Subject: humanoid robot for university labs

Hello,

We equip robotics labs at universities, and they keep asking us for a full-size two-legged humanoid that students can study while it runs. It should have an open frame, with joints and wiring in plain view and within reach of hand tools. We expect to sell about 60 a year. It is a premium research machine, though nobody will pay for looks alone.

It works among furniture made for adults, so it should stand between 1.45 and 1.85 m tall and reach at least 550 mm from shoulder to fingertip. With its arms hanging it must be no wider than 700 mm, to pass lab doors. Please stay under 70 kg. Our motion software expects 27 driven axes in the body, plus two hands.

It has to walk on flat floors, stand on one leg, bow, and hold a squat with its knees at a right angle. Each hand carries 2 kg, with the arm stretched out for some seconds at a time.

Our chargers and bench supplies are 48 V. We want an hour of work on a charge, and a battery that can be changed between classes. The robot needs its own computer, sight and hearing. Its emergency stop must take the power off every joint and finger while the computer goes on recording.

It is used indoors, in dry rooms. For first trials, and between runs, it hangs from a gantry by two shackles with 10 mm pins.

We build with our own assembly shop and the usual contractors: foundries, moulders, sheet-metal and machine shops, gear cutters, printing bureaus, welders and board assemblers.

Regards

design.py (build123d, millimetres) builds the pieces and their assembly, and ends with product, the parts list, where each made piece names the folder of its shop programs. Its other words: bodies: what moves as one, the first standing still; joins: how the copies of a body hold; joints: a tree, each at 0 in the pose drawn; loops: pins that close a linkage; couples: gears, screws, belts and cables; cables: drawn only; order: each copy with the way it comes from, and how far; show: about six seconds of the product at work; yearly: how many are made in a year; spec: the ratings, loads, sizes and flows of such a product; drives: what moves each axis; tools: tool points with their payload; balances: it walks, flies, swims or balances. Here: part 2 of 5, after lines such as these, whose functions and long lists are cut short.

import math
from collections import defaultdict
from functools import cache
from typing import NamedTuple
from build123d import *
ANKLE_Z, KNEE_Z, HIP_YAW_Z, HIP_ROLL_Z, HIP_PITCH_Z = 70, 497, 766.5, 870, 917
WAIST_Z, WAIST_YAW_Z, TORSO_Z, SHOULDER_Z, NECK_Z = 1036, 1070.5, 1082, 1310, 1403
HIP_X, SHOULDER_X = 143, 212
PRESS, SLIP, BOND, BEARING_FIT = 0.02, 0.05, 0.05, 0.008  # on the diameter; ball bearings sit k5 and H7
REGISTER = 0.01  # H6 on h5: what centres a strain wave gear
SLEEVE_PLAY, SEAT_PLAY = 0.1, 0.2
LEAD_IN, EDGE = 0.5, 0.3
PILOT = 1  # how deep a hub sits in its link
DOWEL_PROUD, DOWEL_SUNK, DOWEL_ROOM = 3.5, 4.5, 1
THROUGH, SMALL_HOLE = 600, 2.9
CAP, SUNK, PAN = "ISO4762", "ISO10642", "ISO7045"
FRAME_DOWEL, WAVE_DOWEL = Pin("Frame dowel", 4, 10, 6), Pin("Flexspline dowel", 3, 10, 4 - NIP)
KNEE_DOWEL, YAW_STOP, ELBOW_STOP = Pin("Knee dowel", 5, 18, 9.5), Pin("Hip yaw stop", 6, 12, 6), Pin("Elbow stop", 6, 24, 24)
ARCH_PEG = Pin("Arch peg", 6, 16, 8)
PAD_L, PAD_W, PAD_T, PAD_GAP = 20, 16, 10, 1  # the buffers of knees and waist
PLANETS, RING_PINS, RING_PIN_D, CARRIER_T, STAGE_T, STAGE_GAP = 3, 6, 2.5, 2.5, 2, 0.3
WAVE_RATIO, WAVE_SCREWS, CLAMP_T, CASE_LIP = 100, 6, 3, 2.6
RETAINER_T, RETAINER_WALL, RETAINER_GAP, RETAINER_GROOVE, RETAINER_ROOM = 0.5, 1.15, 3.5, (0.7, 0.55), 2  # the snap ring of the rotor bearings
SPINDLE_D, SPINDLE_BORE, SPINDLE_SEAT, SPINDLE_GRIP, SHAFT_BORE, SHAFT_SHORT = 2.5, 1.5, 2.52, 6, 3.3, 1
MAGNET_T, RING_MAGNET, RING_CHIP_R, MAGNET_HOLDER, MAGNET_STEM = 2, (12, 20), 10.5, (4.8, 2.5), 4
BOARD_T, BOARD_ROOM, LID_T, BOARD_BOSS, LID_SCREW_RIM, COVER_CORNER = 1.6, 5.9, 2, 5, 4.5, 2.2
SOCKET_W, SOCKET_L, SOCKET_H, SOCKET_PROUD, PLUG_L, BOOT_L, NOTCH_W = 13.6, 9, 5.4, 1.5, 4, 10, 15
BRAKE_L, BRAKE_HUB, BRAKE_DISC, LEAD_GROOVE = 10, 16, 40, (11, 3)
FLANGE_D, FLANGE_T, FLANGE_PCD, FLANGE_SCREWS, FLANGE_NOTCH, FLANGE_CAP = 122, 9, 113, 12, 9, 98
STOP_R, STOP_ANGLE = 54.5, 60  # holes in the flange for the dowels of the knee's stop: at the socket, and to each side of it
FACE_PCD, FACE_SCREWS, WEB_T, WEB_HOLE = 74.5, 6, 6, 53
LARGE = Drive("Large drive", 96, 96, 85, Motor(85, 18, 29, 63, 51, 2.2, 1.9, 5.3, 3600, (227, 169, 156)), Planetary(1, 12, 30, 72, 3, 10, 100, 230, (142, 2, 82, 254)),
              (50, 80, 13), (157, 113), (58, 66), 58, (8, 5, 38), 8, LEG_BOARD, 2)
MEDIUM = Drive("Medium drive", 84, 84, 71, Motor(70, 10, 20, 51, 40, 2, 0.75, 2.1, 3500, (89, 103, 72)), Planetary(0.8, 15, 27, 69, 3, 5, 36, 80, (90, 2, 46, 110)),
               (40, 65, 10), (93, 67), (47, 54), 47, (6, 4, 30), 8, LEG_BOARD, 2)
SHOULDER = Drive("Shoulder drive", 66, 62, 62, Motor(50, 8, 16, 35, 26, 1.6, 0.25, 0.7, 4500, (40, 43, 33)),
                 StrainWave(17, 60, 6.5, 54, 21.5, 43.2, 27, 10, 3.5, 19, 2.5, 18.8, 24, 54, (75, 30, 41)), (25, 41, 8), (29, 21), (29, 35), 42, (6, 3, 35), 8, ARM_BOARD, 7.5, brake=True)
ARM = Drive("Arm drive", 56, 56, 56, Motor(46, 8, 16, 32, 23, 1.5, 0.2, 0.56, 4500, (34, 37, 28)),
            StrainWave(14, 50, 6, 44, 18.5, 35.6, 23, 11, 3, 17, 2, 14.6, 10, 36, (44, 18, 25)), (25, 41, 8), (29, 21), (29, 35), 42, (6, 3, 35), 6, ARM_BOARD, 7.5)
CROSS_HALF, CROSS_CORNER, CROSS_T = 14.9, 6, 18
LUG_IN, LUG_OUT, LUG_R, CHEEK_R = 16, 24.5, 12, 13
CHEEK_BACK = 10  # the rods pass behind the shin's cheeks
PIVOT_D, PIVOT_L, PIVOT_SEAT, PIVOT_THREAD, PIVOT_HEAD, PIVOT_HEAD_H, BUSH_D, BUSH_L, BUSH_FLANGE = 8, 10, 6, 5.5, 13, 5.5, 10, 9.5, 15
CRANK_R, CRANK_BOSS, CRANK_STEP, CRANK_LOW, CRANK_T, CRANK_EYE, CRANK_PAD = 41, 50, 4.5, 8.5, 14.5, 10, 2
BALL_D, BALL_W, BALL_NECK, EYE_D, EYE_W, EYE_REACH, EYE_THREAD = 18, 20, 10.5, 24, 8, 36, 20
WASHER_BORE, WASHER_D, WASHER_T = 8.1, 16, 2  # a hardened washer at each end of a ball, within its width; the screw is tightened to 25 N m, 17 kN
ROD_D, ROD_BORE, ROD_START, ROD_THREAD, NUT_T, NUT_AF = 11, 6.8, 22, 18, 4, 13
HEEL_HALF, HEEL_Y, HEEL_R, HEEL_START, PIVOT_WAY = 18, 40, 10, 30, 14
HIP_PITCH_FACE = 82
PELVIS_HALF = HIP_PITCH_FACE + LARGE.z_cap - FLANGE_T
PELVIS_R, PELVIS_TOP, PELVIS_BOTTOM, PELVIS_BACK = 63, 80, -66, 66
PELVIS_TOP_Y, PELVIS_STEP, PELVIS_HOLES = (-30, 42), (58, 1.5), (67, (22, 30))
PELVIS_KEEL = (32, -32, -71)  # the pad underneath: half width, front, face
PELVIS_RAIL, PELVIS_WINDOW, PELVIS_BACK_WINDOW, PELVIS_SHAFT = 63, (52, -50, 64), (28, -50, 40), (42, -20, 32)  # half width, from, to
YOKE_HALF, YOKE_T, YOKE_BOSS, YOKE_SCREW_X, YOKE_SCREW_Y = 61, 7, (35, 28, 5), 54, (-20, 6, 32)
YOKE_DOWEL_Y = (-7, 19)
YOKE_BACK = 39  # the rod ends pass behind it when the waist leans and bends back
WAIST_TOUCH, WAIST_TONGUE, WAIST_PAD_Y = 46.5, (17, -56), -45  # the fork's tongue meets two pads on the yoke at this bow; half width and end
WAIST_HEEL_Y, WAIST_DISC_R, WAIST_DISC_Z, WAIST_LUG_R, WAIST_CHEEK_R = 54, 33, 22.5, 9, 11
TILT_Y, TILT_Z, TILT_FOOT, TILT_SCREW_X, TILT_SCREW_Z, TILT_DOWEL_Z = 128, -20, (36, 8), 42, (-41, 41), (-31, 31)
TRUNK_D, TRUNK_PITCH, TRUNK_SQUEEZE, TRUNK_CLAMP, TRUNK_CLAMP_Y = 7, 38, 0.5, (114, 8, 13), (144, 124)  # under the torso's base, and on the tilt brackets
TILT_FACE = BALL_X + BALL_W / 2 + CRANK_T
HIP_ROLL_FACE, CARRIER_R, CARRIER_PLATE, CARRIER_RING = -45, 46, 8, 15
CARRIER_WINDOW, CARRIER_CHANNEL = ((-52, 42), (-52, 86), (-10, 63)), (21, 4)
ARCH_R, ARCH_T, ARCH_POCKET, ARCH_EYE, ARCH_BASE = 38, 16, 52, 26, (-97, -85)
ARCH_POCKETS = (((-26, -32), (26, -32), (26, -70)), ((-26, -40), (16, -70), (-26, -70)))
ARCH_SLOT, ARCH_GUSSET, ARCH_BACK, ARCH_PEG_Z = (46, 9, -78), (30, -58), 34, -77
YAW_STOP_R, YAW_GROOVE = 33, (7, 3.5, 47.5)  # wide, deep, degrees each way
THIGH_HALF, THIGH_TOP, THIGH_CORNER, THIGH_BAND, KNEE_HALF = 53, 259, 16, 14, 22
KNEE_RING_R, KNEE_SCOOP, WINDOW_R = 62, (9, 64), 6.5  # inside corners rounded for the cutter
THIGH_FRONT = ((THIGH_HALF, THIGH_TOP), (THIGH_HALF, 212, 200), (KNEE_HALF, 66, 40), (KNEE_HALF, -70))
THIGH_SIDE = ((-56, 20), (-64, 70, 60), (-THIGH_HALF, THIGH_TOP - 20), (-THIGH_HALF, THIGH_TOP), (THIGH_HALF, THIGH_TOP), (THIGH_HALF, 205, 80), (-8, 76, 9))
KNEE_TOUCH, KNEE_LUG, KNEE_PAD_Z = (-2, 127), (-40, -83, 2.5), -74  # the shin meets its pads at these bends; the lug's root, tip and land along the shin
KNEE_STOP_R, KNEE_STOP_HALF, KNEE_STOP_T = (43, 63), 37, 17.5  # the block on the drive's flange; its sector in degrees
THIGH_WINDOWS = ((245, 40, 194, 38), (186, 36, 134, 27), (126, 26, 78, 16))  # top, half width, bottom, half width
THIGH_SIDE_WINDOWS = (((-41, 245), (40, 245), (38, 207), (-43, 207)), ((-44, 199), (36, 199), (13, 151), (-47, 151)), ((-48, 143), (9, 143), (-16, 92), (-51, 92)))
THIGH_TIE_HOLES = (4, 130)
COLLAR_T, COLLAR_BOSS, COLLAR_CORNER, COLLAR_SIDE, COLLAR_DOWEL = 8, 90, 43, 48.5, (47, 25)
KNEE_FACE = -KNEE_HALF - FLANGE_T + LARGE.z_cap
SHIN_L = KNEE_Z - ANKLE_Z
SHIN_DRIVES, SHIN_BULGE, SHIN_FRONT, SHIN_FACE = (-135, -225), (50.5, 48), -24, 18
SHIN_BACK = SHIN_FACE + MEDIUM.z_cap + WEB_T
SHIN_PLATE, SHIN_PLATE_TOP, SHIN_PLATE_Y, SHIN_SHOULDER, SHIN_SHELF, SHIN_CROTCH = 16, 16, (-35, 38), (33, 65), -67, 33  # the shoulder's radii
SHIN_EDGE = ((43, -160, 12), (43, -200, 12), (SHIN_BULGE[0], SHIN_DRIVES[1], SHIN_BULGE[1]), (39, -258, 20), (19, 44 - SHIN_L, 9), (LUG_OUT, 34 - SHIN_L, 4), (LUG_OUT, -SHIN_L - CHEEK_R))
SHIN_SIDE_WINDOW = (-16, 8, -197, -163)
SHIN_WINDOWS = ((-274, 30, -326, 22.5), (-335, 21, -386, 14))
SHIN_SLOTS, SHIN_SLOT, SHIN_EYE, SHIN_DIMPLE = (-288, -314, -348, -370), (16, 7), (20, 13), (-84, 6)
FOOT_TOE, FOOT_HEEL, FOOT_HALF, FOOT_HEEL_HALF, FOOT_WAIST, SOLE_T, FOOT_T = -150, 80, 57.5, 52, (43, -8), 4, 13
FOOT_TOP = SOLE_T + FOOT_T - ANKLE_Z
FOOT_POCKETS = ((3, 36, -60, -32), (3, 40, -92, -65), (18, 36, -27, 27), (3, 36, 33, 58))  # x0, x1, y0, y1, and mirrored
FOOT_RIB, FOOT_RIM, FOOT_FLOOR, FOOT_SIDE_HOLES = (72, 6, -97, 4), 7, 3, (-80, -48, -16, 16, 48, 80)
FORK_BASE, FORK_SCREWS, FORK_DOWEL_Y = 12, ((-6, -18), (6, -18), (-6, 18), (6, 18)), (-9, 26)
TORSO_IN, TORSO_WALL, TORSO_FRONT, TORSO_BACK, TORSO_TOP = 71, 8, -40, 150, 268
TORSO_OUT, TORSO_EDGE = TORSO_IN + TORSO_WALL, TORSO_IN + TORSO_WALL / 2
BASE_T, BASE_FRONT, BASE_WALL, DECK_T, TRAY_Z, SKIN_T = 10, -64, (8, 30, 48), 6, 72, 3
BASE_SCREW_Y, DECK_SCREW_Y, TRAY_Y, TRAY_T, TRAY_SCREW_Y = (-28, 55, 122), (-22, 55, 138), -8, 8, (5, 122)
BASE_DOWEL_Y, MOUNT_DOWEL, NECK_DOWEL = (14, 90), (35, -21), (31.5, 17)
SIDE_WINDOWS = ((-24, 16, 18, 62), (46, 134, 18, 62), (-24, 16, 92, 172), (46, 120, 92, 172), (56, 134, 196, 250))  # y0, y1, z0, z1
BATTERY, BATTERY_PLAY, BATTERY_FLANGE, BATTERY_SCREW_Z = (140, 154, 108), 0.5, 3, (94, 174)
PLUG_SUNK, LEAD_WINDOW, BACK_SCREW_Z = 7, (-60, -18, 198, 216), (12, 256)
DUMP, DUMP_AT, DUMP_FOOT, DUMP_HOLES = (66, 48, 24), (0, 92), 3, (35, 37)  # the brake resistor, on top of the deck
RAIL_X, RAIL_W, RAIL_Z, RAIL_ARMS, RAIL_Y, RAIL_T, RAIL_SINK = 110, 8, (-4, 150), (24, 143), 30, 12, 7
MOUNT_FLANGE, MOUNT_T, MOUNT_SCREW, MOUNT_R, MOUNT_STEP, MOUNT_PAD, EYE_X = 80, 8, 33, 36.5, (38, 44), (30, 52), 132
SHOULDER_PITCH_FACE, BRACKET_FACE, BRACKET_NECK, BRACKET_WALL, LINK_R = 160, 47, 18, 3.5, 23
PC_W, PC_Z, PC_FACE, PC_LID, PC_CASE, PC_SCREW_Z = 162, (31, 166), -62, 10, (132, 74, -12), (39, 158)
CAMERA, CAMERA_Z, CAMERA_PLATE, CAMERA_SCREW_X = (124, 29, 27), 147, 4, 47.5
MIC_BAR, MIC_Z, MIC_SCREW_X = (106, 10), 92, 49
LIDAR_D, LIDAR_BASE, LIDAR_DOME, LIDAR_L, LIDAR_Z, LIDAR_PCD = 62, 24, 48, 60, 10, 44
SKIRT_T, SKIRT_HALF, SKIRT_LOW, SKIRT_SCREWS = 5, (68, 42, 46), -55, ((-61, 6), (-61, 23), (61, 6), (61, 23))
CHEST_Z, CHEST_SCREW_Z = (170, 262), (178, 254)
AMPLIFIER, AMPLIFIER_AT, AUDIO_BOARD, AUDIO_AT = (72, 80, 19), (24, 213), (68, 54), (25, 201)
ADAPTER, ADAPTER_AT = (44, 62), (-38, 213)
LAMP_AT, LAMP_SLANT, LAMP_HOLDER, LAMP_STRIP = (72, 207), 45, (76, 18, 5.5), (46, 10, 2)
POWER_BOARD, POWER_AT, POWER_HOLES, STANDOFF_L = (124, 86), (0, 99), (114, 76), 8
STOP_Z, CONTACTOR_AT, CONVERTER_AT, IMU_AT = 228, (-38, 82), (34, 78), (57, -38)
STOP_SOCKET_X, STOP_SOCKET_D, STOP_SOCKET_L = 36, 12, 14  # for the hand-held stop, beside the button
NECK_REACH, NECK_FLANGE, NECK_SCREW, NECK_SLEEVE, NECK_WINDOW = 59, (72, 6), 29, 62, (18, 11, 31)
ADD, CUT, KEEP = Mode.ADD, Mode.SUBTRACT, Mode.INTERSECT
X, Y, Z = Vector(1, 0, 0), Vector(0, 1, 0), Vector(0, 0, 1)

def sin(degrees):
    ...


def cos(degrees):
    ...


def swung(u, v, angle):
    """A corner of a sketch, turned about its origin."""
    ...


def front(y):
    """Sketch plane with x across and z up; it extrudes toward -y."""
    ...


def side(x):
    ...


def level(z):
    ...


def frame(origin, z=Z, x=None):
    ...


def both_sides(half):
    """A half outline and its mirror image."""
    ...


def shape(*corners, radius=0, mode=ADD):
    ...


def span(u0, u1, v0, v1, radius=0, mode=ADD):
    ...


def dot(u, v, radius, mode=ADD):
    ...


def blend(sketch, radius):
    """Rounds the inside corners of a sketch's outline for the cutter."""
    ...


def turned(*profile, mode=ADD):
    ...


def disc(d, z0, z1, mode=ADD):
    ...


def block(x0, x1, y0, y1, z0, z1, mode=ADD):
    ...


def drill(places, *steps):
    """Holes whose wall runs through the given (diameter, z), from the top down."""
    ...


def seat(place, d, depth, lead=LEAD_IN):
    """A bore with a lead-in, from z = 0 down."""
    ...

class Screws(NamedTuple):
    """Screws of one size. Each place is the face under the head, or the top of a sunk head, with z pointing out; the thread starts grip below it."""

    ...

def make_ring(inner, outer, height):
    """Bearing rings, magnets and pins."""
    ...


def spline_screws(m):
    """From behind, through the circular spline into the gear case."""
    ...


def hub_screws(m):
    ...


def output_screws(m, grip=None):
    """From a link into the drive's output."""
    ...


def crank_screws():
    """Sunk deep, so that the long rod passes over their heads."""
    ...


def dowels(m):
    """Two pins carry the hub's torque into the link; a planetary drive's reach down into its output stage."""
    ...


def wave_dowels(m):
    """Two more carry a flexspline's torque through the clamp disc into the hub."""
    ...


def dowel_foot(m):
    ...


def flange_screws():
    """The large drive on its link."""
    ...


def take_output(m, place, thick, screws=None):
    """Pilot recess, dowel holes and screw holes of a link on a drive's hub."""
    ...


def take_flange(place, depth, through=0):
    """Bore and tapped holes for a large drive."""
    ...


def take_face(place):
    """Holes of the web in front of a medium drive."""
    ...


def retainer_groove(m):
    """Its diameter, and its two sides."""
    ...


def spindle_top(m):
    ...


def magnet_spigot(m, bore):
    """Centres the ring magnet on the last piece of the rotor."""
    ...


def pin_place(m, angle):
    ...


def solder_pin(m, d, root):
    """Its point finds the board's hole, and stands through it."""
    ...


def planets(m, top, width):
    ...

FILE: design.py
@cache
def make_first_stage(m):
    plate = m.z_input + STAGE_GAP
    with BuildPart() as stage:
        disc(m.gears.sun * m.gears.module - 0.1, m.z_second, plate)
        disc(m.hub, plate + STAGE_T, plate)
        planets(m, m.z_input, m.gears.first)
        disc(SHAFT_BORE, m.z_second, plate, CUT)
    return stage.part


@cache
def make_output_stage(m):
    with BuildPart() as stage:
        turned((SHAFT_BORE, m.z_hub), (m.bearing[0], m.z_hub, -EDGE), (m.bearing[0], m.z_gears), (m.hub, m.z_gears), (m.hub, m.z_gears - CARRIER_T), (SHAFT_BORE, m.z_gears - CARRIER_T))
        planets(m, m.z_second, m.gears.second)
        hub_screws(m).tap()
        output_screws(m).tap()
        drill(dowels(m), (m.dowel + SLIP, m.z_hub), (m.dowel + SLIP, dowel_foot(m) - DOWEL_ROOM))
    return stage.part


@cache
def make_circular_spline(m):
    with BuildPart() as ring:
        turned((m.gears.pitch_d + 0.1, m.z_spline), (m.gears.od - REGISTER, m.z_spline, -LEAD_IN), (m.gears.od - REGISTER, m.z_wall, -LEAD_IN), (m.gears.pitch_d + 0.1, m.z_wall))
        drill(spline_screws(m).places, (3.5, 0), (3.5, -m.gears.width))
    return ring.part


@cache
def make_flexspline(m):
    g, top = m.gears, m.z_hub - CLAMP_T
    with BuildPart() as cup:
        turned((g.bore, top), (g.boss, top), (g.boss, top - 0.2), (g.pitch_d - 0.6, top - 0.2, -1.5), (g.pitch_d - 0.6, m.z_spline + 0.5), (g.pitch_d - 0.1, m.z_spline), (g.pitch_d - 0.1, m.z_wall),
               (g.pitch_d - 1.5, m.z_wall), (g.pitch_d - 1.5, top - 0.7, -1.3), (g.boss, top - 0.7), (g.boss, top - g.boss_t), (g.bore, top - g.boss_t))
        hub_screws(m).tap(g.boss_t)
        WAVE_DOWEL.clear(wave_dowels(m))
    return cup.part


@cache
def make_wave_generator(m):
    g, low = m.gears, m.z_wall + 0.3
    with BuildPart() as plug:
        turned((m.shaft - PRESS, m.z_input), (g.pitch_d - 1.6, m.z_input, -EDGE), (g.pitch_d - 1.6, low, -EDGE), (g.pitch_d - 4.5, low), (g.pitch_d - 4.5, low + 1), (g.pitch_d - 8.5, low + 1), (g.pitch_d - 8.5, low),
               (g.nose_d, low), (g.nose_d, m.z_wall - g.nose), (m.shaft - PRESS, m.z_wall - g.nose))
    return plug.part


@cache
def make_brake_body(m):
    """A terminal ring on its back carries the pins of brake, phases and thermistor."""
    gap, top, magnet = BRAKE_HUB + 1, m.z_brake, RING_MAGNET[1] + 2
    with BuildPart() as brake:
        turned((gap, top), (m.mouth, top, -EDGE), (m.mouth, top - 7.5), (m.motor.od - 4, top - 7.5), (m.motor.od - 4, m.z_tail), (magnet, m.z_tail), (magnet, m.z_tail + 1), (gap, m.z_tail + 1),
               (gap, top - 3.1), (BRAKE_DISC + 1, top - 3.1), (BRAKE_DISC + 1, top - 1.4), (gap, top - 1.4))
        for angle, pin in m.board.all_pins():
            with Locations(pin_place(m, angle)):
                solder_pin(m, pin, m.z_tail)
    return brake.part


@cache
def make_brake_disc(m):
    """Its hub butts on the rotor cup."""
    with BuildPart() as rotor:
        turned((m.shaft - PRESS, m.z_rotor, -EDGE), (BRAKE_HUB, m.z_rotor), (BRAKE_HUB, m.z_tail), *magnet_spigot(m, m.shaft - PRESS))
        disc(BRAKE_DISC, m.z_brake - 1.5, m.z_brake - 3)
        disc(m.shaft - PRESS, m.z_brake, m.z_tail, CUT)
    return rotor.part


@cache
def make_spindle(m):
    return make_ring(SPINDLE_BORE, SPINDLE_D, spindle_top(m) - m.z_spindle)


@cache
def make_retainer(m):
    groove = retainer_groove(m)[0]
    with BuildPart() as ring:
        with BuildSketch():
            Circle(groove / 2)
            Circle(groove / 2 - RETAINER_WALL, mode=CUT)
            span(0, groove, -RETAINER_GAP / 2, RETAINER_GAP / 2, mode=CUT)
        extrude(amount=RETAINER_T)
    return ring.part


@cache
def make_output_magnet():
    """In a brass holder, whose stem centres it in the spindle."""
    with BuildPart() as magnet:
        disc(MAGNET_HOLDER[0], 0, MAGNET_HOLDER[1])
        disc(SPINDLE_BORE - BOND, 0, MAGNET_HOLDER[1] + MAGNET_STEM)
    return magnet.part


@cache
def make_socket():
    """XT30 (2+2): two power poles and two bus poles, keyed."""
    with BuildPart() as socket:
        with BuildSketch(side(0)):
            shape((-SOCKET_W / 2, 0), (SOCKET_W / 2, 0), (SOCKET_W / 2, SOCKET_H, -1.4), (-SOCKET_W / 2, SOCKET_H))
        extrude(amount=-SOCKET_L)
        block(-5, 0, 1 - SOCKET_W / 2, SOCKET_W / 2 - 1.5, 1, SOCKET_H - 1, CUT)
    return socket.part


@cache
def make_plug():
    with BuildPart() as plug:
        block(0, PLUG_L, 0.3 - SOCKET_W / 2, SOCKET_W / 2 - 0.3, 0.2, SOCKET_H)
        block(-5, 0, 1 - SOCKET_W / 2, SOCKET_W / 2 - 1.5, 1, SOCKET_H - 1)
    return plug.part


@cache
def make_plug_boot():
    """The plug's grip, which stands out of the cover's notch."""
    with BuildPart() as boot:
        with BuildSketch(side(PLUG_L)):
            span(0.3 - SOCKET_W / 2, SOCKET_W / 2 - 0.3, 0, SOCKET_H + 0.2, 1.5)
        extrude(amount=BOOT_L)
    return boot.part


# ---- Crosses, cranks and rods
PITCH_PIVOTS = [frame(s * CROSS_HALF * X, s * X) for s in (1, -1)]
ROLL_PIVOTS = [frame(s * CROSS_HALF * Y, s * Y) for s in (1, -1)]
ON_HUB = Location()


def heel_screws(y):
    return Screws(CAP, 8, 30, BALL_W, [frame((s * (HEEL_HALF + BALL_W), y, 0), s * X) for s in (1, -1)])


def bush_seats(pivots, at=Location()):
    drill([at * p for p in pivots], (BUSH_D, LUG_OUT - CROSS_HALF), (BUSH_D, 0))


def heel_holes(y):
    """Threads for the rod ends' bolts, and the way to the rear pivot."""
    drill([frame((0, LUG_OUT, 0), Y)], (PIVOT_WAY, y), (PIVOT_WAY, 0))
    heel_screws(y).tap(HEEL_HALF)


@cache
def make_cross():
    with BuildPart() as cross:
        with BuildSketch():
            span(-CROSS_HALF, CROSS_HALF, -CROSS_HALF, CROSS_HALF, -CROSS_CORNER)
        extrude(amount=CROSS_T / 2, both=True)
        drill([PITCH_PIVOTS[0], ROLL_PIVOTS[0]], (6, 0), (6, -2 * CROSS_HALF))
        for pivot in PITCH_PIVOTS + ROLL_PIVOTS:
            seat(pivot, PIVOT_D, PIVOT_SEAT, EDGE)
    return cross.part


@cache
def make_pivot_screw():
    """Its ground shoulder sits in the cross and takes the load; the thread only keeps it there."""
    top, shoulder, end = PIVOT_L + PIVOT_HEAD_H, PIVOT_D - 0.015, -PIVOT_SEAT - PIVOT_THREAD
    with BuildPart() as screw:
        turned((0, top), (PIVOT_HEAD, top, -0.6), (PIVOT_HEAD, PIVOT_L), (shoulder, PIVOT_L), (shoulder, -PIVOT_SEAT), (4.6, -PIVOT_SEAT), (4.6, -PIVOT_SEAT - 0.6), (6, -PIVOT_SEAT - 1), (6, end, -0.5), (0, end))
        with BuildSketch(level(top)):
            RegularPolygon(2, 6, major_radius=False)
        extrude(amount=-3.3, mode=CUT)
    return screw.part


@cache
def make_bush():
    with BuildPart() as bush:
        turned((PIVOT_D + 0.02, -1), (BUSH_FLANGE, -1), (BUSH_FLANGE, 0), (BUSH_D, 0), (BUSH_D, BUSH_L - 1, -EDGE), (PIVOT_D + 0.02, BUSH_L - 1))
    return bush.part


def crank_screw():
    return Screws(CAP, 8, 30, BALL_W, [Pos(CRANK_R, 0, CRANK_T + BALL_W)])


@cache
def make_crank():
    lean = (CRANK_BOSS / 2 - CRANK_EYE) / CRANK_R
    nx, ny = lean, math.sqrt(1 - lean**2)
    with BuildPart() as crank:
        disc(CRANK_BOSS, -PILOT, CRANK_T - CRANK_PAD)
        with BuildSketch(level(CRANK_STEP)):
            shape(*[(x + r * nx, s * r * ny) for x, r, s in ((0, CRANK_BOSS / 2, 1), (CRANK_R, CRANK_EYE, 1), (CRANK_R, CRANK_EYE, -1), (0, CRANK_BOSS / 2, -1))])
            dot(CRANK_R, 0, CRANK_EYE)
        extrude(amount=CRANK_T - CRANK_PAD - CRANK_STEP)
        with Locations((CRANK_R, 0)):
            disc(2 * CRANK_EYE - 4, CRANK_STEP, CRANK_T)
        block(-CRANK_BOSS, 2, -CRANK_BOSS, CRANK_BOSS, CRANK_LOW, CRANK_T, CUT)  # the long rod swings over this half
        disc(16, -PILOT, CRANK_T, CUT)
        take_output(MEDIUM, ON_HUB, CRANK_T - CRANK_PAD, crank_screws())
        crank_screw().tap(CRANK_T - CRANK_STEP)
    return crank.part


@cache
def make_rod(centres):
    length = centres - 2 * ROD_START
    with BuildPart() as rod:
        turned((8, 0), (ROD_D, 0, -EDGE), (ROD_D, length, -EDGE), (8, length), (8, length - ROD_THREAD), (ROD_BORE, length - ROD_THREAD), (ROD_BORE, ROD_THREAD), (8, ROD_THREAD))
    return rod.part


@cache
def make_rod_end():
    with BuildPart() as body:
        with Locations(frame((0, 0, 0), Y)):
            turned((0, -EYE_W / 2), (EYE_D, -EYE_W / 2, -1), (EYE_D, EYE_W / 2, -1), (0, EYE_W / 2))
        turned((0, -10), (7.6, -10), (7.6, EYE_THREAD - EYE_REACH), (8, EYE_THREAD - EYE_REACH), (8, -EYE_REACH, -0.8), (0, -EYE_REACH))
        Sphere(BALL_D / 2 + 0.01, mode=CUT)
    return body.part


@cache
def make_rod_end_ball():
    end = BALL_W / 2 - WASHER_T
    with BuildPart() as ball:
        Sphere(BALL_D / 2)
        disc(BALL_NECK, -end, end)
        disc(2 * BALL_D, -end, end, KEEP)
        disc(8.02, -end, end, CUT)
    return ball.part


@cache
def make_stop_pad():
    with BuildPart() as pad:
        with BuildSketch():
            RectangleRounded(PAD_L, PAD_W, 1)
        extrude(amount=PAD_T)
    return pad.part


# ---- Pelvis and waist
HIP_PITCH_AT = {s: frame((s * HIP_PITCH_FACE, 0, 0), s * X, -Y) for s in (1, -1)}
YOKE_Z = HIP_PITCH_Z + PELVIS_TOP - WAIST_Z
YOKE_SCREWS = Screws(CAP, 5, 16, YOKE_T, [Pos(s * YOKE_SCREW_X, y, YOKE_T) for s in (1, -1) for y in YOKE_SCREW_Y])
YOKE_DOWELS = [Pos(s * YOKE_SCREW_X, y, 0) for s, y in zip((1, -1), YOKE_DOWEL_Y)]
WAIST_PADS = [Rot(WAIST_TOUCH, 0, 0) * frame((s * (PAD_W + PAD_GAP) / 2, WAIST_PAD_Y, WAIST_DISC_Z - PAD_T), Z, Y) for s in (1, -1)]
TILT_AT = {s: Pos(s * TILT_FACE, TILT_Y, TILT_Z) * Rot(0, 90 - 90 * s, 0) for s in (1, -1)}
TILT_DRIVE = frame((0, 0, 0), -X, Y)
TILT_SCREWS = Screws(CAP, 5, 16, TILT_FOOT[1], [frame((TILT_SCREW_X - TILT_FACE, PELVIS_BACK + TILT_FOOT[1] - TILT_Y, z), Y) for z in TILT_SCREW_Z])
TILT_DOWELS = [frame((TILT_SCREW_X - TILT_FACE, PELVIS_BACK - TILT_Y, z), Y) for z in TILT_DOWEL_Z]
TILT_HALF, TRUNK_SCREW_X = TILT_SCREW_Z[-1] + 6, TILT_FACE - MEDIUM.z_cap - WEB_T / 2
TRUNK_SCREWS = Screws(CAP, 3, 35, 2 * TRUNK_CLAMP[2], [Pos(s * TRUNK_SCREW_X, 0, 2 * TRUNK_CLAMP[2]) for s in (1, -1)])
BASE_CLAMP_AT, TILT_CLAMP_AT = frame((0, TRUNK_CLAMP_Y[0], 0), -Z), Pos(0, TRUNK_CLAMP_Y[1], TILT_Z + TILT_HALF)
TILT_DOWEL_FOOT = TILT_FOOT[1] - DOWEL_ROOM - DOWEL_PROUD + dowel_foot(LARGE)
WAIST_HUB = frame((0, 0, WAIST_YAW_Z - WAIST_Z), -Z) * Rot(0, 0, 22.5)
WAIST_SCREWS = output_screws(LARGE)._replace(places=[p for p in output_screws(LARGE).places if abs((WAIST_HUB * p).position.X) > 1])


@cache
def make_pelvis():
    with BuildPart() as pelvis:
        with BuildSketch(side(0)) as flank:
            shape((PELVIS_TOP_Y[0], PELVIS_TOP, 4), (PELVIS_TOP_Y[1], PELVIS_TOP, 4), (PELVIS_BACK, 30, 10), (PELVIS_BACK, PELVIS_BOTTOM, 2),
                  (-PELVIS_R, PELVIS_BOTTOM, PELVIS_R - 1), (-PELVIS_R, 28, PELVIS_R - 1))
        extrude(amount=PELVIS_STEP[0], both=True)
        with BuildSketch(side(0)):
            add(flank.sketch_local)
            offset(amount=-PELVIS_STEP[1])
        extrude(amount=PELVIS_RAIL, both=True)
        with BuildSketch(side(0)) as keel:
            add(flank.sketch_local)
            span(PELVIS_KEEL[1], PELVIS_BACK, PELVIS_KEEL[2], 0, 2)
            blend(keel, 8.5)
        extrude(amount=PELVIS_KEEL[0], both=True)
        with BuildSketch(side(0)):
            Circle(FLANGE_D / 2)
        extrude(amount=PELVIS_HALF, both=True)
        for place in HIP_PITCH_AT.values():
            take_flange(place, PELVIS_HALF)
        for (half, low, high), reach in ((PELVIS_WINDOW, PELVIS_R), (PELVIS_BACK_WINDOW, -PELVIS_BACK)):
            with BuildSketch(front(0)):
                span(-half, half, low, high, 10)
            extrude(amount=reach, mode=CUT)
        with BuildSketch():  # cable shaft
            span(-PELVIS_SHAFT[0], PELVIS_SHAFT[0], *PELVIS_SHAFT[1:], 10)
        extrude(amount=PELVIS_TOP, both=True, mode=CUT)
        drill([frame((s * PELVIS_HOLES[0], -math.sqrt((FLANGE_D / 2) ** 2 - z**2), z), -Y) for s in (1, -1) for z in PELVIS_HOLES[1]], (SMALL_HOLE, 2), (SMALL_HOLE, -4))
        YOKE_SCREWS.at(Pos(0, 0, PELVIS_TOP)).tap()
        FRAME_DOWEL.seat([Pos(0, 0, PELVIS_TOP) * p for p in YOKE_DOWELS])
        TILT_SCREWS.at(*TILT_AT.values()).tap()
        drill([at * p for at in TILT_AT.values() for p in TILT_DOWELS], (LARGE.dowel - PRESS, 0), (LARGE.dowel - PRESS, TILT_DOWEL_FOOT - DOWEL_ROOM))
    return pelvis.part


@cache
def make_tilt_bracket():
    foot, half, back = PELVIS_BACK - TILT_Y, TILT_HALF, MEDIUM.body / 2 + 1
    with BuildPart() as bracket:
        with BuildSketch(side(-MEDIUM.z_cap)):
            shape((foot, -half), (back + 3, -half, half - 1), (back + 3, half, half - 1), (foot, half))
        extrude(amount=-WEB_T)
        block(TILT_FOOT[0] - TILT_FACE, -MEDIUM.z_cap, foot, foot + TILT_FOOT[1], -half, half)
        take_face(TILT_DRIVE)
        TILT_SCREWS.clear()
        TRUNK_SCREWS.at(*(at.inverse() * TILT_CLAMP_AT for at in TILT_AT.values())).tap()
        drill(TILT_DOWELS, (LARGE.dowel + SLIP, TILT_FOOT[1]), (LARGE.dowel + SLIP, 0))
    return bracket.part


@cache
def make_trunk_clamp():
    """Two of them, face to face, squeeze the three trunks at each end of their loops across the waist."""
    length, thick, high = TRUNK_CLAMP
    with BuildPart() as clamp:
        with BuildSketch(front(0)):
            span(-length / 2, length / 2, 0, high, 1)
            with Locations((0, high + TRUNK_SQUEEZE / 2)):
                with GridLocations(TRUNK_PITCH, 0, 3, 1):
                    Circle(TRUNK_D / 2, mode=CUT)
        extrude(amount=thick / 2, both=True)
        TRUNK_SCREWS.clear()
    return clamp.part


@cache
def make_waist_yoke():
    top, half = YOKE_Z + YOKE_T, WAIST_TONGUE[0]
    crest, toe = (swung(WAIST_PAD_Y + s * (PAD_L / 2 + 1), WAIST_DISC_Z - PAD_T, WAIST_TOUCH) for s in (1, -1))
    with BuildPart() as yoke:
        with BuildSketch(level(YOKE_Z)) as plate:
            span(-YOKE_HALF, YOKE_HALF, PELVIS_TOP_Y[0], YOKE_BACK, 6)
            span(-half, half, crest[0] - 10, 0)
            blend(plate, 8.5)
        extrude(amount=YOKE_T)
        with BuildSketch(level(top)) as boss:
            SlotOverall(2 * YOKE_BOSS[0], 2 * YOKE_BOSS[1])
            span(-half, half, crest[0] - 6, 0)
            blend(boss, 8.5)
        extrude(amount=YOKE_BOSS[2])
        with BuildSketch(side(0)):  # the pads' seat; their push runs through the plate's root
            shape(crest, toe, (toe[0], YOKE_Z), (crest[0], YOKE_Z))
        extrude(amount=half, both=True)
        for s in (1, -1):
            with BuildSketch(side(s * LUG_IN)):
                span(-WAIST_CHEEK_R, WAIST_CHEEK_R, top, 0)
                Circle(WAIST_CHEEK_R)
            extrude(amount=s * (LUG_OUT - LUG_IN))
        bush_seats(PITCH_PIVOTS)
        YOKE_SCREWS.at(Pos(0, 0, YOKE_Z)).clear()
        FRAME_DOWEL.clear([Pos(0, 0, YOKE_Z) * p for p in YOKE_DOWELS], YOKE_T)
    return yoke.part


@cache
def make_waist_fork():
    top = WAIST_HUB.position.Z + PILOT
    with BuildPart() as fork:
        with BuildSketch(level(WAIST_DISC_Z)) as plate:
            Circle(WAIST_DISC_R)
            span(-WAIST_TONGUE[0], WAIST_TONGUE[0], WAIST_TONGUE[1], 0, 2)
            blend(plate, 8.5)
        extrude(amount=top - WAIST_DISC_Z)
        with BuildSketch(front(-LUG_IN)):
            span(-WAIST_LUG_R, WAIST_LUG_R, 0, WAIST_DISC_Z)
            Circle(WAIST_LUG_R)
        extrude(amount=LUG_OUT - LUG_IN)
        with BuildSketch(side(0)):
            shape((LUG_IN, -HEEL_R), (WAIST_HEEL_Y + HEEL_R, -HEEL_R, HEEL_R), (WAIST_HEEL_Y + HEEL_R, 8, HEEL_R), (WAIST_DISC_R + 5, WAIST_DISC_Z), (LUG_IN, WAIST_DISC_Z))
        extrude(amount=HEEL_HALF, both=True)
        take_output(LARGE, WAIST_HUB, top - PILOT + HEEL_R, WAIST_SCREWS)
        bush_seats(ROLL_PIVOTS)
        heel_holes(WAIST_HEEL_Y)
    return fork.part


# ---- Leg
CARRIER_HUB = frame((HIP_PITCH_FACE - HIP_X, 0, HIP_PITCH_Z - HIP_ROLL_Z), X, -Y)
HIP_ROLL_AT = frame((0, HIP_ROLL_FACE, 0), -Y, Z)
HIP_YAW_AT = Pos(0, 0, HIP_YAW_Z - HIP_ROLL_Z)
KNEE_AT = {s: frame((s * KNEE_FACE, 0, 0), -s * X) for s in (1, -1)}
KNEE_SCREWS = output_screws(LARGE)._replace(places=[p for p in output_screws(LARGE).places if p.position.X < SHIN_PLATE_TOP])
KNEE_STOP_AT = {s: frame((s * (KNEE_FACE - LARGE.z_cap), 0, 0), -s * X, -Y) for s in (1, -1)}
KNEE_STOP_SCREWS = Screws(CAP, 4, 30, KNEE_STOP_T - 4 + FLANGE_T, [Rot(0, 0, s * 180 / FLANGE_SCREWS) * Pos(FLANGE_PCD / 2, 0, KNEE_STOP_T - 4) for s in (1, -1)])
KNEE_FLANGE_SCREWS = {s: flange_screws()._replace(places=[p for p in flange_screws().at(at).places if p.position.Y > -FLANGE_PCD / 2 * cos(KNEE_STOP_HALF)]) for s, at in KNEE_AT.items()}
KNEE_DOWELS = [Rot(0, 0, s * STOP_ANGLE / 2) * frame((STOP_R, 0, 0), -Z) for s in (1, -1)]
STRAIGHT_PADS = {s: Rot(KNEE_STOP_HALF, 0, 0) * frame((s * (KNEE_FACE + PILOT - SHIN_PLATE / 2), -sum(KNEE_STOP_R) / 2, 0), -Z, Y) for s in (1, -1)}
BENT_PADS = [Rot(KNEE_TOUCH[1], 0, 0) * frame((s * (PAD_L + PAD_GAP) / 2, SHIN_BACK + PAD_T, KNEE_PAD_Z), -Y) for s in (1, -1)]
COLLAR_Z = KNEE_Z + THIGH_TOP - HIP_YAW_Z
COLLAR_SCREWS = Screws(CAP, 4, 12, COLLAR_T / 2, [Rot(0, 0, a) * Pos(x, y, COLLAR_T / 2) for a in range(0, 360, 90) for x, y in ((COLLAR_CORNER, COLLAR_CORNER), (COLLAR_SIDE, 0))])
COLLAR_DOWELS = [Pos(s * COLLAR_DOWEL[0], s * COLLAR_DOWEL[1], 0) for s in (1, -1)]
YAW_STOP_SEAT = [Pos(0, -YAW_STOP_R, MEDIUM.z_cap + WEB_T)]
ARCH_PEGS = [frame((s * ARCH_R, HIP_ROLL_FACE + PILOT - ARCH_T / 2, ARCH_PEG_Z), s * X) for s in (1, -1)]
FORK_DOWELS = [frame((0, y, FOOT_TOP), -Z) for y in FORK_DOWEL_Y]

ANKLE_AT = [frame((0, SHIN_FACE, z), Y, X) for z in SHIN_DRIVES]
FOOT_SCREWS = Screws(CAP, 5, 16, FOOT_T - 5.5, [frame((x, y, FOOT_TOP - FOOT_T + 5.5), -Z) for x, y in FORK_SCREWS])


@cache
def make_hip_carrier(hand):
    x0, zc = CARRIER_HUB.position.X - PILOT, CARRIER_HUB.position.Z
    y0, ring = HIP_ROLL_FACE - LARGE.z_cap + FLANGE_T, FLANGE_D / 2 + 0.5
    with BuildPart() as carrier:
        with BuildSketch(front(y0)):
            Circle(ring)
            shape((x0, zc - CARRIER_R), (x0, zc + CARRIER_R), (x0 + CARRIER_PLATE, zc + CARRIER_R), (ring * cos(66), ring * sin(66)), (0, 0))
            shape(*CARRIER_WINDOW, radius=3.2, mode=CUT)
        extrude(amount=-CARRIER_RING)
        with BuildSketch(front(y0 + CARRIER_RING)):  # the key's way to the hub's screws
            span(x0 + CARRIER_PLATE, 2 * ring, zc - CARRIER_CHANNEL[0], 2 * ring, 8.5)
        extrude(amount=CARRIER_CHANNEL[1], mode=CUT)
        with BuildSketch(side(x0)):
            span(y0, 0, zc - CARRIER_R, zc + CARRIER_R)
            dot(0, zc, CARRIER_R)
            span(y0 - CARRIER_R, y0, zc - CARRIER_R, zc + CARRIER_R, mode=CUT)
            dot(0, zc, 10, CUT)
        extrude(amount=CARRIER_PLATE)
        take_output(LARGE, CARRIER_HUB, CARRIER_PLATE - PILOT)
        take_flange(HIP_ROLL_AT, CARRIER_RING)
        if hand < 0:
            mirror(about=Plane.YZ, mode=Mode.REPLACE)
    return carrier.part


@cache
def make_hip_arch():
    back, (low, top) = HIP_ROLL_FACE + PILOT, ARCH_BASE
    face, yaw = back - ARCH_T, HIP_YAW_AT.position.Z
    with BuildPart() as arch:
        with BuildSketch(front(back)):
            Circle(ARCH_R)
            span(-ARCH_R, ARCH_R, low, 0)
        extrude(amount=ARCH_T)
        with BuildSketch(level(low)):
            shape((-ARCH_R, back), (ARCH_R, back), (ARCH_R, ARCH_BACK, 30), (-ARCH_R, ARCH_BACK, 30))
        extrude(amount=top - low)
        with BuildSketch(side(0)):  # gussets
            shape((back, top), (0, top), (0, top + 2), (back + 3, ARCH_GUSSET[1]), (back, ARCH_GUSSET[1]))
        extrude(amount=ARCH_R, both=True)
        with BuildSketch(front(0)):
            span(-ARCH_GUSSET[0], ARCH_GUSSET[0], top, 0, 8.5)
        extrude(amount=-back, mode=CUT)
        disc(CRANK_BOSS, yaw - PILOT, low)
        with BuildSketch(front(face)):
            Circle(ARCH_POCKET / 2)
            for pocket in ARCH_POCKETS:
                shape(*pocket, radius=3.5)
        extrude(amount=-ARCH_T / 2, mode=CUT)
        with BuildSketch(front(back)):
            Circle(ARCH_EYE / 2)
            with Locations((0, ARCH_SLOT[2])):
                SlotOverall(*ARCH_SLOT[:2])
        extrude(amount=ARCH_T, mode=CUT)
        with BuildSketch(level(low)):  # the hip yaw stop runs in this groove
            SlotArc(Edge.make_circle(YAW_STOP_R, start_angle=270 - YAW_GROOVE[2], end_angle=270 + YAW_GROOVE[2]), YAW_GROOVE[0])
        extrude(amount=YAW_GROOVE[1], mode=CUT)
        ARCH_PEG.seat(ARCH_PEGS)
        take_output(LARGE, HIP_ROLL_AT, ARCH_T / 2 - PILOT)
        take_output(MEDIUM, HIP_YAW_AT, top - yaw)
    return arch.part


@cache
def make_yaw_collar():
    top = MEDIUM.z_cap + WEB_T
    with BuildPart() as collar:
        with BuildSketch(level(COLLAR_Z)):
            RectangleRounded(2 * THIGH_HALF, 2 * THIGH_HALF, THIGH_CORNER)
        extrude(amount=COLLAR_T)
        disc(COLLAR_BOSS, COLLAR_Z, top)
        seat(frame((0, 0, COLLAR_Z), -Z), MEDIUM.body + SEAT_PLAY, MEDIUM.z_cap - COLLAR_Z)
        with BuildSketch(level(top)):
            with PolarLocations(COLLAR_SIDE + FLANGE_NOTCH / 2, 4):
                SlotCenterToCenter(FLANGE_NOTCH, FLANGE_NOTCH - 1)
        extrude(amount=COLLAR_Z + COLLAR_T / 2 - top, mode=CUT)
        COLLAR_SCREWS._replace(places=COLLAR_SCREWS.places[::2]).at(Pos(0, 0, COLLAR_Z)).clear(COLLAR_T / 2)
        COLLAR_SCREWS._replace(places=COLLAR_SCREWS.places[1::2]).at(Pos(0, 0, COLLAR_Z)).clear()
        FRAME_DOWEL.clear([Pos(0, 0, COLLAR_Z) * p for p in COLLAR_DOWELS], COLLAR_T)
        YAW_STOP.seat(YAW_STOP_SEAT, WEB_T)
        take_face(ON_HUB)
    return collar.part


@cache
def make_thigh():
    (root, tip, land), face = KNEE_LUG, SHIN_BACK + PAD_T
    lug = [swung(*corner, KNEE_TOUCH[1]) for corner in ((face + land, tip), (face, tip), (face, root))]  # it carries the pads that the bent shin rests on
    with BuildPart() as thigh:
        with BuildSketch(side(0)) as flank:
            shape(*THIGH_SIDE, *lug)
            Circle(KNEE_RING_R)
            blend(flank, 9)
            with PolarLocations(KNEE_SCOOP[1], 7, 210, 210):
                Circle(KNEE_SCOOP[0], mode=CUT)
            for window in THIGH_SIDE_WINDOWS:
                shape(*window, radius=WINDOW_R, mode=CUT)
        extrude(amount=THIGH_HALF, both=True)
        with BuildSketch(front(0)):
            shape(*both_sides(THIGH_FRONT))
            for top, upper, bottom, lower in THIGH_WINDOWS:
                shape(*both_sides(((upper, top), (lower, bottom))), radius=WINDOW_R, mode=CUT)
        extrude(amount=THROUGH, both=True, mode=KEEP)
        with BuildSketch(level(THIGH_TOP)):
            Rectangle(3 * THIGH_HALF, 3 * THIGH_HALF)
            RectangleRounded(2 * THIGH_HALF + 0.02, 2 * THIGH_HALF + 0.02, THIGH_CORNER, mode=CUT)
            span(-THIGH_HALF + THIGH_CORNER, THIGH_HALF - THIGH_CORNER, -2 * THIGH_HALF, 0, mode=CUT)
        extrude(amount=-THIGH_BAND, mode=CUT)
        seat(Pos(0, 0, THIGH_TOP), MEDIUM.body + 2, 62)
        for place in KNEE_AT.values():
            take_flange(place, KNEE_HALF)
        COLLAR_SCREWS.at(Pos(0, 0, THIGH_TOP)).tap()
        FRAME_DOWEL.seat([Pos(0, 0, THIGH_TOP) * p for p in COLLAR_DOWELS])
        drill([frame((s * THIGH_TIE_HOLES[0], 0, THIGH_TIE_HOLES[1]), -Y) for s in (1, -1)], (SMALL_HOLE, KNEE_RING_R), (SMALL_HOLE, THIGH_HALF + 2))
    return thigh.part


@cache
def make_knee_stop():
    """It lies on the drive's flange, on two dowels and two of the flange's screws. Its lower end carries the pad that the straight shin meets."""
    inner, outer = KNEE_STOP_R
    with BuildPart() as stop:
        with BuildSketch():
            Circle(outer)
            Circle(inner, mode=CUT)
            shape((0, 0), *(swung(2 * outer, 0, s * KNEE_STOP_HALF) for s in (-1, 1)), mode=KEEP)
        extrude(amount=KNEE_STOP_T)
        KNEE_STOP_SCREWS.clear(4)
        KNEE_DOWEL.seat(KNEE_DOWELS)
    return stop.part


@cache
def make_shin(hand):
    inner, ankle, eyes = KNEE_FACE + PILOT, -SHIN_L, sum(SHIN_SIDE_WINDOW[:2]) / 2
    outer, bulge, (fore, aft) = inner - SHIN_PLATE, (SHIN_BULGE[0], SHIN_DRIVES[0], SHIN_BULGE[1]), SHIN_PLATE_Y
    root, tip = (swung(-r, -PAD_T, KNEE_STOP_HALF - KNEE_TOUCH[0]) for r in SHIN_SHOULDER)
    with BuildPart() as shin:
        with BuildSketch(front(0)):
            shape((outer, SHIN_PLATE_TOP), (inner, SHIN_PLATE_TOP), (inner, SHIN_SHELF, WINDOW_R), (8, SHIN_SHELF - 3, 40), (38, -96, 48), bulge, *both_sides(SHIN_EDGE), (outer, -142, 30))
            for top, upper, bottom, lower in SHIN_WINDOWS:
                shape(*both_sides(((upper, top), (lower, bottom))), radius=WINDOW_R, mode=CUT)
            span(-LUG_IN, LUG_IN, ankle - 2 * CHEEK_R, ankle + SHIN_CROTCH, WINDOW_R, CUT)
        extrude(amount=2 * aft, both=True)
        with BuildSketch(side(0)):
            shape((fore, SHIN_PLATE_TOP, 3), (aft, SHIN_PLATE_TOP, 3), (aft, -32, 20), (SHIN_BACK, -58, 20), (SHIN_BACK, -270, 80), (CHEEK_BACK, ankle + 44, 80),
                  (CHEEK_BACK, ankle - CHEEK_R, CHEEK_BACK), (-CHEEK_R, ankle - CHEEK_R, CHEEK_R), (-CHEEK_R, ankle + 40, 80), (SHIN_FRONT, -270, 80), (SHIN_FRONT, -80, 20), (*tip, 2), (*root, WINDOW_R), (fore, -8, 20))
            span(*SHIN_SIDE_WINDOW, WINDOW_R, CUT)
            with Locations(*[(0, z) for z in SHIN_SLOTS]):
                SlotOverall(*SHIN_SLOT, rotation=90, mode=CUT)
            with Locations(*[(eyes, z) for z in SHIN_DRIVES]):
                SlotOverall(*SHIN_EYE, rotation=90, mode=CUT)
        extrude(amount=THROUGH, both=True, mode=KEEP)
        with BuildSketch(side(outer)):
            with Locations((eyes, SHIN_DIMPLE[0])):
                SlotOverall(*SHIN_EYE, rotation=90)
        extrude(amount=SHIN_DIMPLE[1], mode=CUT)
        for place in ANKLE_AT:
            seat(frame((0, SHIN_FRONT, place.position.Z), -Y), MEDIUM.body + SEAT_PLAY, SHIN_BACK - WEB_T - SHIN_FRONT)
            take_face(place)
        take_output(LARGE, KNEE_AT[1], SHIN_PLATE - PILOT, KNEE_SCREWS)
        bush_seats(PITCH_PIVOTS, Pos(0, 0, ankle))
        if hand < 0:
            mirror(about=Plane.YZ, mode=Mode.REPLACE)
    return shin.part


@cache
def make_ankle_fork():
    base = FOOT_TOP + FORK_BASE
    with BuildPart() as fork:
        with BuildSketch(front(HEEL_START)):
            shape(*both_sides(((LUG_R, LUG_R, LUG_R), (LUG_R, -18, 30), (LUG_R + 2, FOOT_TOP))))
        extrude(amount=HEEL_START + LUG_OUT)
        with BuildSketch(side(0)):
            span(-LUG_IN, LUG_IN, base, 2 * LUG_R, WINDOW_R)
        extrude(amount=HEEL_HALF, both=True, mode=CUT)
        with BuildSketch(side(0)):
            shape((HEEL_START, HEEL_R), (HEEL_Y + HEEL_R, HEEL_R, HEEL_R), (HEEL_Y + HEEL_R, -HEEL_R, HEEL_R), (HEEL_START, -HEEL_R))
        extrude(amount=HEEL_HALF, both=True)
        bush_seats(ROLL_PIVOTS)
        heel_holes(HEEL_Y)
        FOOT_SCREWS.tap()
        FRAME_DOWEL.seat(FORK_DOWELS)
    return fork.part


def footprint(inset=0):
    w, h = FOOT_HALF - inset, FOOT_HEEL_HALF - inset
    return both_sides(((w, FOOT_TOE + inset, w), (w, -42, 50 - inset), (FOOT_WAIST[0] - inset, FOOT_WAIST[1], 36 + inset), (h, 16, 30 - inset), (h, FOOT_HEEL - inset, h - 2)))


@cache
def make_foot():
    low, (rib_w, rib_t, rib_y, rib_h) = FOOT_TOP - FOOT_T, FOOT_RIB
    with BuildPart() as foot:
        with BuildSketch(level(low)):
            shape(*footprint())
        extrude(amount=FOOT_T + 2)
        with BuildSketch(level(FOOT_TOP)):
            shape(*footprint(FOOT_RIM))
        extrude(amount=2, mode=CUT)
        block(-rib_w / 2, rib_w / 2, rib_y - rib_t / 2, rib_y + rib_t / 2, FOOT_TOP, FOOT_TOP + rib_h)
        with BuildSketch(level(FOOT_TOP)):
            for x0, x1, y0, y1 in FOOT_POCKETS:
                span(x0, x1, y0, y1, 3.5)
                span(-x1, -x0, y0, y1, 3.5)
            shape((-40, -106), (-14, -136), (14, -136), (40, -106), radius=3.5)
        extrude(amount=FOOT_FLOOR - FOOT_T, mode=CUT)
        FOOT_SCREWS.clear(5.5)
        FRAME_DOWEL.clear(FORK_DOWELS)
        rim = [Pos(0, FOOT_TOE + FOOT_HALF, low + FOOT_T / 2) * Rot(0, 0, a - 90) * frame((FOOT_HALF, 0, 0), X) for a in FOOT_SIDE_HOLES]
        drill(rim, (3.4, 0), (3.4, -4))
    return foot.part


@cache
def make_sole():
    with BuildPart() as sole:
        with BuildSketch():
            shape(*footprint(1))
        extrude(amount=SOLE_T)
    return sole.part


# ---- Torso
WAIST_AT = frame((0, 0, WAIST_YAW_Z - TORSO_Z), -Z, Y)
SHOULDER_HEIGHT, DECK_TOP, SKIN_Y = SHOULDER_Z - TORSO_Z, TORSO_TOP + DECK_T, TORSO_FRONT - SKIN_T
MOUNT_AT = {s: Pos(s * TORSO_OUT, 0, SHOULDER_HEIGHT) * Rot(0, 0, 90 - 90 * s) for s in (1, -1)}
MOUNT_DRIVE = frame((SHOULDER_PITCH_FACE - TORSO_OUT, 0, 0), X, Y)
NECK_AT = frame((0, 0, NECK_Z - TORSO_Z), Z, X)
LIFT_SCREW = Screws(CAP, 8, 13, 0, [Pos(EYE_X - TORSO_OUT, 0, MOUNT_PAD[1])])


def from_sides(length, grip, spots, x=TORSO_OUT):
    return Screws(CAP, 4, length, grip, [frame((s * x, y, z), s * X) for s in (1, -1) for y, z in spots])


def from_front(size, length, y, grip, spots, kind=CAP):
    return Screws(kind, size, length, grip, [frame((x, y, z), -Y) for x, z in spots])


def from_behind(size, length, y, grip, spots, kind=CAP):
    return Screws(kind, size, length, grip, [frame((x, y, z), Y) for x, z in spots])


def from_above(size, length, z, grip, spots, kind=CAP):
    return Screws(kind, size, length, grip, [Pos(x, y, z) for x, y in spots])


def pairs(x, heights, middle=0):
    return [(middle + s * x, z) for s in (1, -1) for z in heights]


def corners(middle, width, height):
    return pairs(width / 2, (middle[1] - height / 2, middle[1] + height / 2), middle[0])


def one_side(screws):
    """Those of the left side, for the side plate that serves on both."""
    return screws._replace(places=[Pos(-TORSO_IN, 0, 0) * p for p in screws.places if p.position.X > 0])


def lamp_place(s):
    return Pos(s * LAMP_AT[0], SKIN_Y, LAMP_AT[1]) * frame((0, 0, 0), -Y, (s * cos(LAMP_SLANT), 0, sin(LAMP_SLANT)))


BASE_SCREWS = from_sides(16, TORSO_WALL, [(y, BASE_T / 2) for y in BASE_SCREW_Y])
TRAY_SCREWS = from_sides(16, TORSO_WALL, [(y, TRAY_Z + TRAY_T / 2) for y in TRAY_SCREW_Y])
BASE_DOWELS = [frame((s * TORSO_IN, y, BASE_T / 2), s * X) for s in (1, -1) for y in BASE_DOWEL_Y]
MOUNT_DOWELS = [frame((0, s * MOUNT_DOWEL[0], MOUNT_DOWEL[1]), X) for s in (1, -1)]
NECK_DOWELS = [Pos(s * NECK_DOWEL[0], s * NECK_DOWEL[1], DECK_TOP) for s in (1, -1)]
PACK_FACE, PACK_Z = TORSO_BACK + SKIN_T + BATTERY_FLANGE, (TRAY_Z + TRAY_T, TRAY_Z + TRAY_T + BATTERY[2])
PACK_SCREWS = from_behind(4, 12, PACK_FACE, BATTERY_FLANGE + SKIN_T, pairs(TORSO_EDGE, BATTERY_SCREW_Z))
DUMP_SCREWS = from_above(3, 8, DECK_TOP + DUMP_FOOT, DUMP_FOOT, corners(DUMP_AT, *DUMP_HOLES))
RAIL_SCREWS = from_sides(30, RAIL_X - RAIL_SINK - TORSO_OUT, [(RAIL_Y, z) for z in RAIL_ARMS], RAIL_X - RAIL_SINK)
MOUNT_SCREWS = Screws(CAP, 5, 16, MOUNT_T, [frame((MOUNT_T, y, z), X) for y, z in corners((0, 0), 2 * MOUNT_SCREW, 2 * MOUNT_SCREW)])
DECK_SCREWS = from_above(4, 12, DECK_TOP, DECK_T, pairs(TORSO_EDGE, DECK_SCREW_Y))
NECK_SCREWS = from_above(4, 12, DECK_TOP + NECK_FLANGE[1], NECK_FLANGE[1], corners((0, 0), 2 * NECK_SCREW, 2 * NECK_SCREW))
BACK_SCREWS = from_behind(4, 10, TORSO_BACK + SKIN_T, SKIN_T, pairs(TORSO_EDGE, BACK_SCREW_Z))
CHEST_SCREWS = from_front(3, 10, SKIN_Y, SKIN_T, pairs(TORSO_EDGE, CHEST_SCREW_Z))
PC_LOW_SCREWS = from_front(3, 25, PC_FACE + 4, TORSO_FRONT - PC_FACE - 4, pairs(TORSO_EDGE, PC_SCREW_Z[:1]))
PC_TOP_SCREWS = from_front(3, 35, PC_FACE - CAMERA_PLATE, TORSO_FRONT - PC_FACE + CAMERA_PLATE, pairs(TORSO_EDGE, PC_SCREW_Z[1:]))
CAMERA_SCREWS = from_behind(3, 8, PC_FACE, CAMERA_PLATE, pairs(CAMERA_SCREW_X, [CAMERA_Z]), SUNK)
MIC_SCREWS = from_front(2.5, 10, PC_FACE - 5.6, 5.6, pairs(MIC_SCREW_X, [MIC_Z]), PAN)
SKIRT_FIXING = from_front(4, 12, BASE_FRONT - SKIRT_T, SKIRT_T, SKIRT_SCREWS)
LIDAR_SCREWS = from_behind(3, 10, BASE_FRONT, SKIRT_T, corners((0, LIDAR_Z), LIDAR_PCD * cos(45), LIDAR_PCD * sin(45)), SUNK)
AMPLIFIER_SCREWS = from_behind(3, 8, TORSO_FRONT, SKIN_T, corners(AMPLIFIER_AT, AMPLIFIER[0] - 16, AMPLIFIER[1] - 16))
AUDIO_Y = SKIN_Y - AMPLIFIER[2] - 4
AUDIO_SCREWS = from_front(2.5, 10, AUDIO_Y - BOARD_T, 4 + BOARD_T, corners(AUDIO_AT, AUDIO_BOARD[0] - 7, AUDIO_BOARD[1] - 7), PAN)
ADAPTER_SCREWS = from_behind(3, 8, TORSO_FRONT, SKIN_T, corners(ADAPTER_AT, ADAPTER[0] - 8, ADAPTER[1] - 8))
LAMP_SCREWS = Screws(CAP, 2.5, 8, LAMP_HOLDER[2], [Pos(0, v, LAMP_HOLDER[2]) for v in (-4.5, 4.5)])
POWER_SPOTS = corners(POWER_AT, *POWER_HOLES)
POWER_LOW_SCREWS = Screws(CAP, 3, 14, BASE_T, [frame((x, y, 0), -Z) for x, y in POWER_SPOTS])
POWER_TOP_SCREWS = from_above(3, 5, BASE_T + STANDOFF_L + BOARD_T, BOARD_T, POWER_SPOTS, PAN)
IMU_SCREWS = from_above(3, 16, BASE_T + 10, 10, [(IMU_AT[0] + 5, IMU_AT[1] - 8), (IMU_AT[0] + 5, IMU_AT[1] + 20)])
CONTACTOR_SCREWS = from_above(4, 12, DECK_TOP, DECK_T, [(CONTACTOR_AT[0], CONTACTOR_AT[1] + v) for v in (-23, 23)], SUNK)
CONVERTER_SCREWS = from_above(3, 12, DECK_TOP, DECK_T, corners(CONVERTER_AT, 48, 50), SUNK)


@cache
def make_torso_base():
    wall, high, start = BASE_WALL
    with BuildPart() as base:
        with BuildSketch():
            span(-TORSO_IN, TORSO_IN, BASE_FRONT, TORSO_BACK)
            span(-46, 46, 70, 138, 8.5, CUT)
        extrude(amount=BASE_T)
        for s in (1, -1):
            block(s * start, s * TORSO_IN, BASE_FRONT, BASE_FRONT + wall, BASE_T, high)
        take_flange(WAIST_AT, BASE_T, BASE_T)
        BASE_SCREWS.tap()
        FRAME_DOWEL.seat(BASE_DOWELS)
        SKIRT_FIXING.tap()
        IMU_SCREWS.tap(BASE_T)
        TRUNK_SCREWS.at(BASE_CLAMP_AT).tap(BASE_T)
        POWER_LOW_SCREWS.clear()
    return base.part


@cache
def make_torso_side():
    with BuildPart() as plate:
        with BuildSketch(side(0)):
            span(TORSO_FRONT, TORSO_BACK, 0, TORSO_TOP)
            for window in SIDE_WINDOWS:
                span(*window, 8.5, CUT)
            dot(0, SHOULDER_HEIGHT, SHOULDER.rear / 2 + 2, CUT)
        extrude(amount=TORSO_WALL)
        for screws in (BASE_SCREWS, TRAY_SCREWS):
            one_side(screws).clear()
        FRAME_DOWEL.clear([Pos(-TORSO_IN, 0, 0) * p for p in BASE_DOWELS if p.position.X > 0], TORSO_WALL)
        FRAME_DOWEL.seat([Pos(-TORSO_IN, 0, 0) * MOUNT_AT[1] * p for p in MOUNT_DOWELS], TORSO_WALL)
        for screws in (RAIL_SCREWS, MOUNT_SCREWS.at(MOUNT_AT[1])):
            one_side(screws).tap(TORSO_WALL)
        for screws in (DECK_SCREWS, BACK_SCREWS, PACK_SCREWS, CHEST_SCREWS, PC_LOW_SCREWS, PC_TOP_SCREWS):
            one_side(screws).tap()
    return plate.part


@cache
def make_battery_tray():
    with BuildPart() as tray:
        with BuildSketch(level(TRAY_Z)):
            span(-TORSO_IN, TORSO_IN, TRAY_Y, TORSO_BACK)
            for y0, y1 in ((6, 66), (76, 136)):
                span(-55, 55, y0, y1, 8.5, CUT)
        extrude(amount=TRAY_T)
        TRAY_SCREWS.tap()
    return tray.part


@cache
def make_torso_deck():
    with BuildPart() as deck:
        with BuildSketch(level(TORSO_TOP)):
            span(-TORSO_OUT, TORSO_OUT, TORSO_FRONT, TORSO_BACK, 3)
            Circle(ARM.body / 2 + 1, mode=CUT)
            for s in (1, -1):
                span(s * 42, s * 64, -24, 34, 8.5, CUT)
            span(-55, 55, 118, 140, 8.5, CUT)
        extrude(amount=DECK_T)
        for screws in (DECK_SCREWS, CONTACTOR_SCREWS, CONVERTER_SCREWS):
            screws.clear()
        NECK_SCREWS.tap(DECK_T)
        DUMP_SCREWS.tap(DECK_T)
        FRAME_DOWEL.seat(NECK_DOWELS, DECK_T)
    return deck.part


@cache
def make_back_plate():
    with BuildPart() as plate:
        with BuildSketch(front(TORSO_BACK + SKIN_T)):
            span(-TORSO_OUT - 2, TORSO_OUT + 2, 0, TORSO_TOP, 6)
            dot(0, STOP_Z, 8.1, CUT)  # 16 mm panel hole
            dot(STOP_SOCKET_X, STOP_Z, STOP_SOCKET_D / 2 + 0.1, CUT)
            span(-BATTERY[0] / 2 - BATTERY_PLAY, BATTERY[0] / 2 + BATTERY_PLAY, PACK_Z[0] - BATTERY_PLAY, PACK_Z[1] + BATTERY_PLAY, 1, CUT)
            span(*LEAD_WINDOW, 6, CUT)
            with Locations((0, 42)):
                with GridLocations(16, 0, 7, 1):
                    SlotOverall(44, 7, rotation=90, mode=CUT)
        extrude(amount=SKIN_T)
        BACK_SCREWS.clear()
        PACK_SCREWS.clear()
    return plate.part


@cache
def make_chest_plate():
    with BuildPart() as plate:
        with BuildSketch(front(TORSO_FRONT)):
            span(-TORSO_OUT - 2, TORSO_OUT + 2, *CHEST_Z, 4)
            span(-40, 40, CHEST_Z[1] - 8, CHEST_Z[1] + 20, 6, CUT)
        extrude(amount=SKIN_T)
        for screws in (CHEST_SCREWS, AMPLIFIER_SCREWS, ADAPTER_SCREWS):
            screws.clear()
        LAMP_SCREWS.at(lamp_place(1), lamp_place(-1)).tap(SKIN_T)
    return plate.part


@cache
def make_rail():
    inner, (low, top) = RAIL_X - RAIL_W, RAIL_Z
    with BuildPart() as rail:
        with BuildSketch(front(RAIL_Y + RAIL_T / 2)) as profile:
            span(inner, RAIL_X, low, top)
            for z in RAIL_ARMS:
                span(TORSO_OUT, inner, z - 7, z + 7)
            blend(profile, 5.5)
        extrude(amount=RAIL_T)
        RAIL_SCREWS._replace(places=RAIL_SCREWS.places[:2]).clear(RAIL_SINK)
    return rail.part
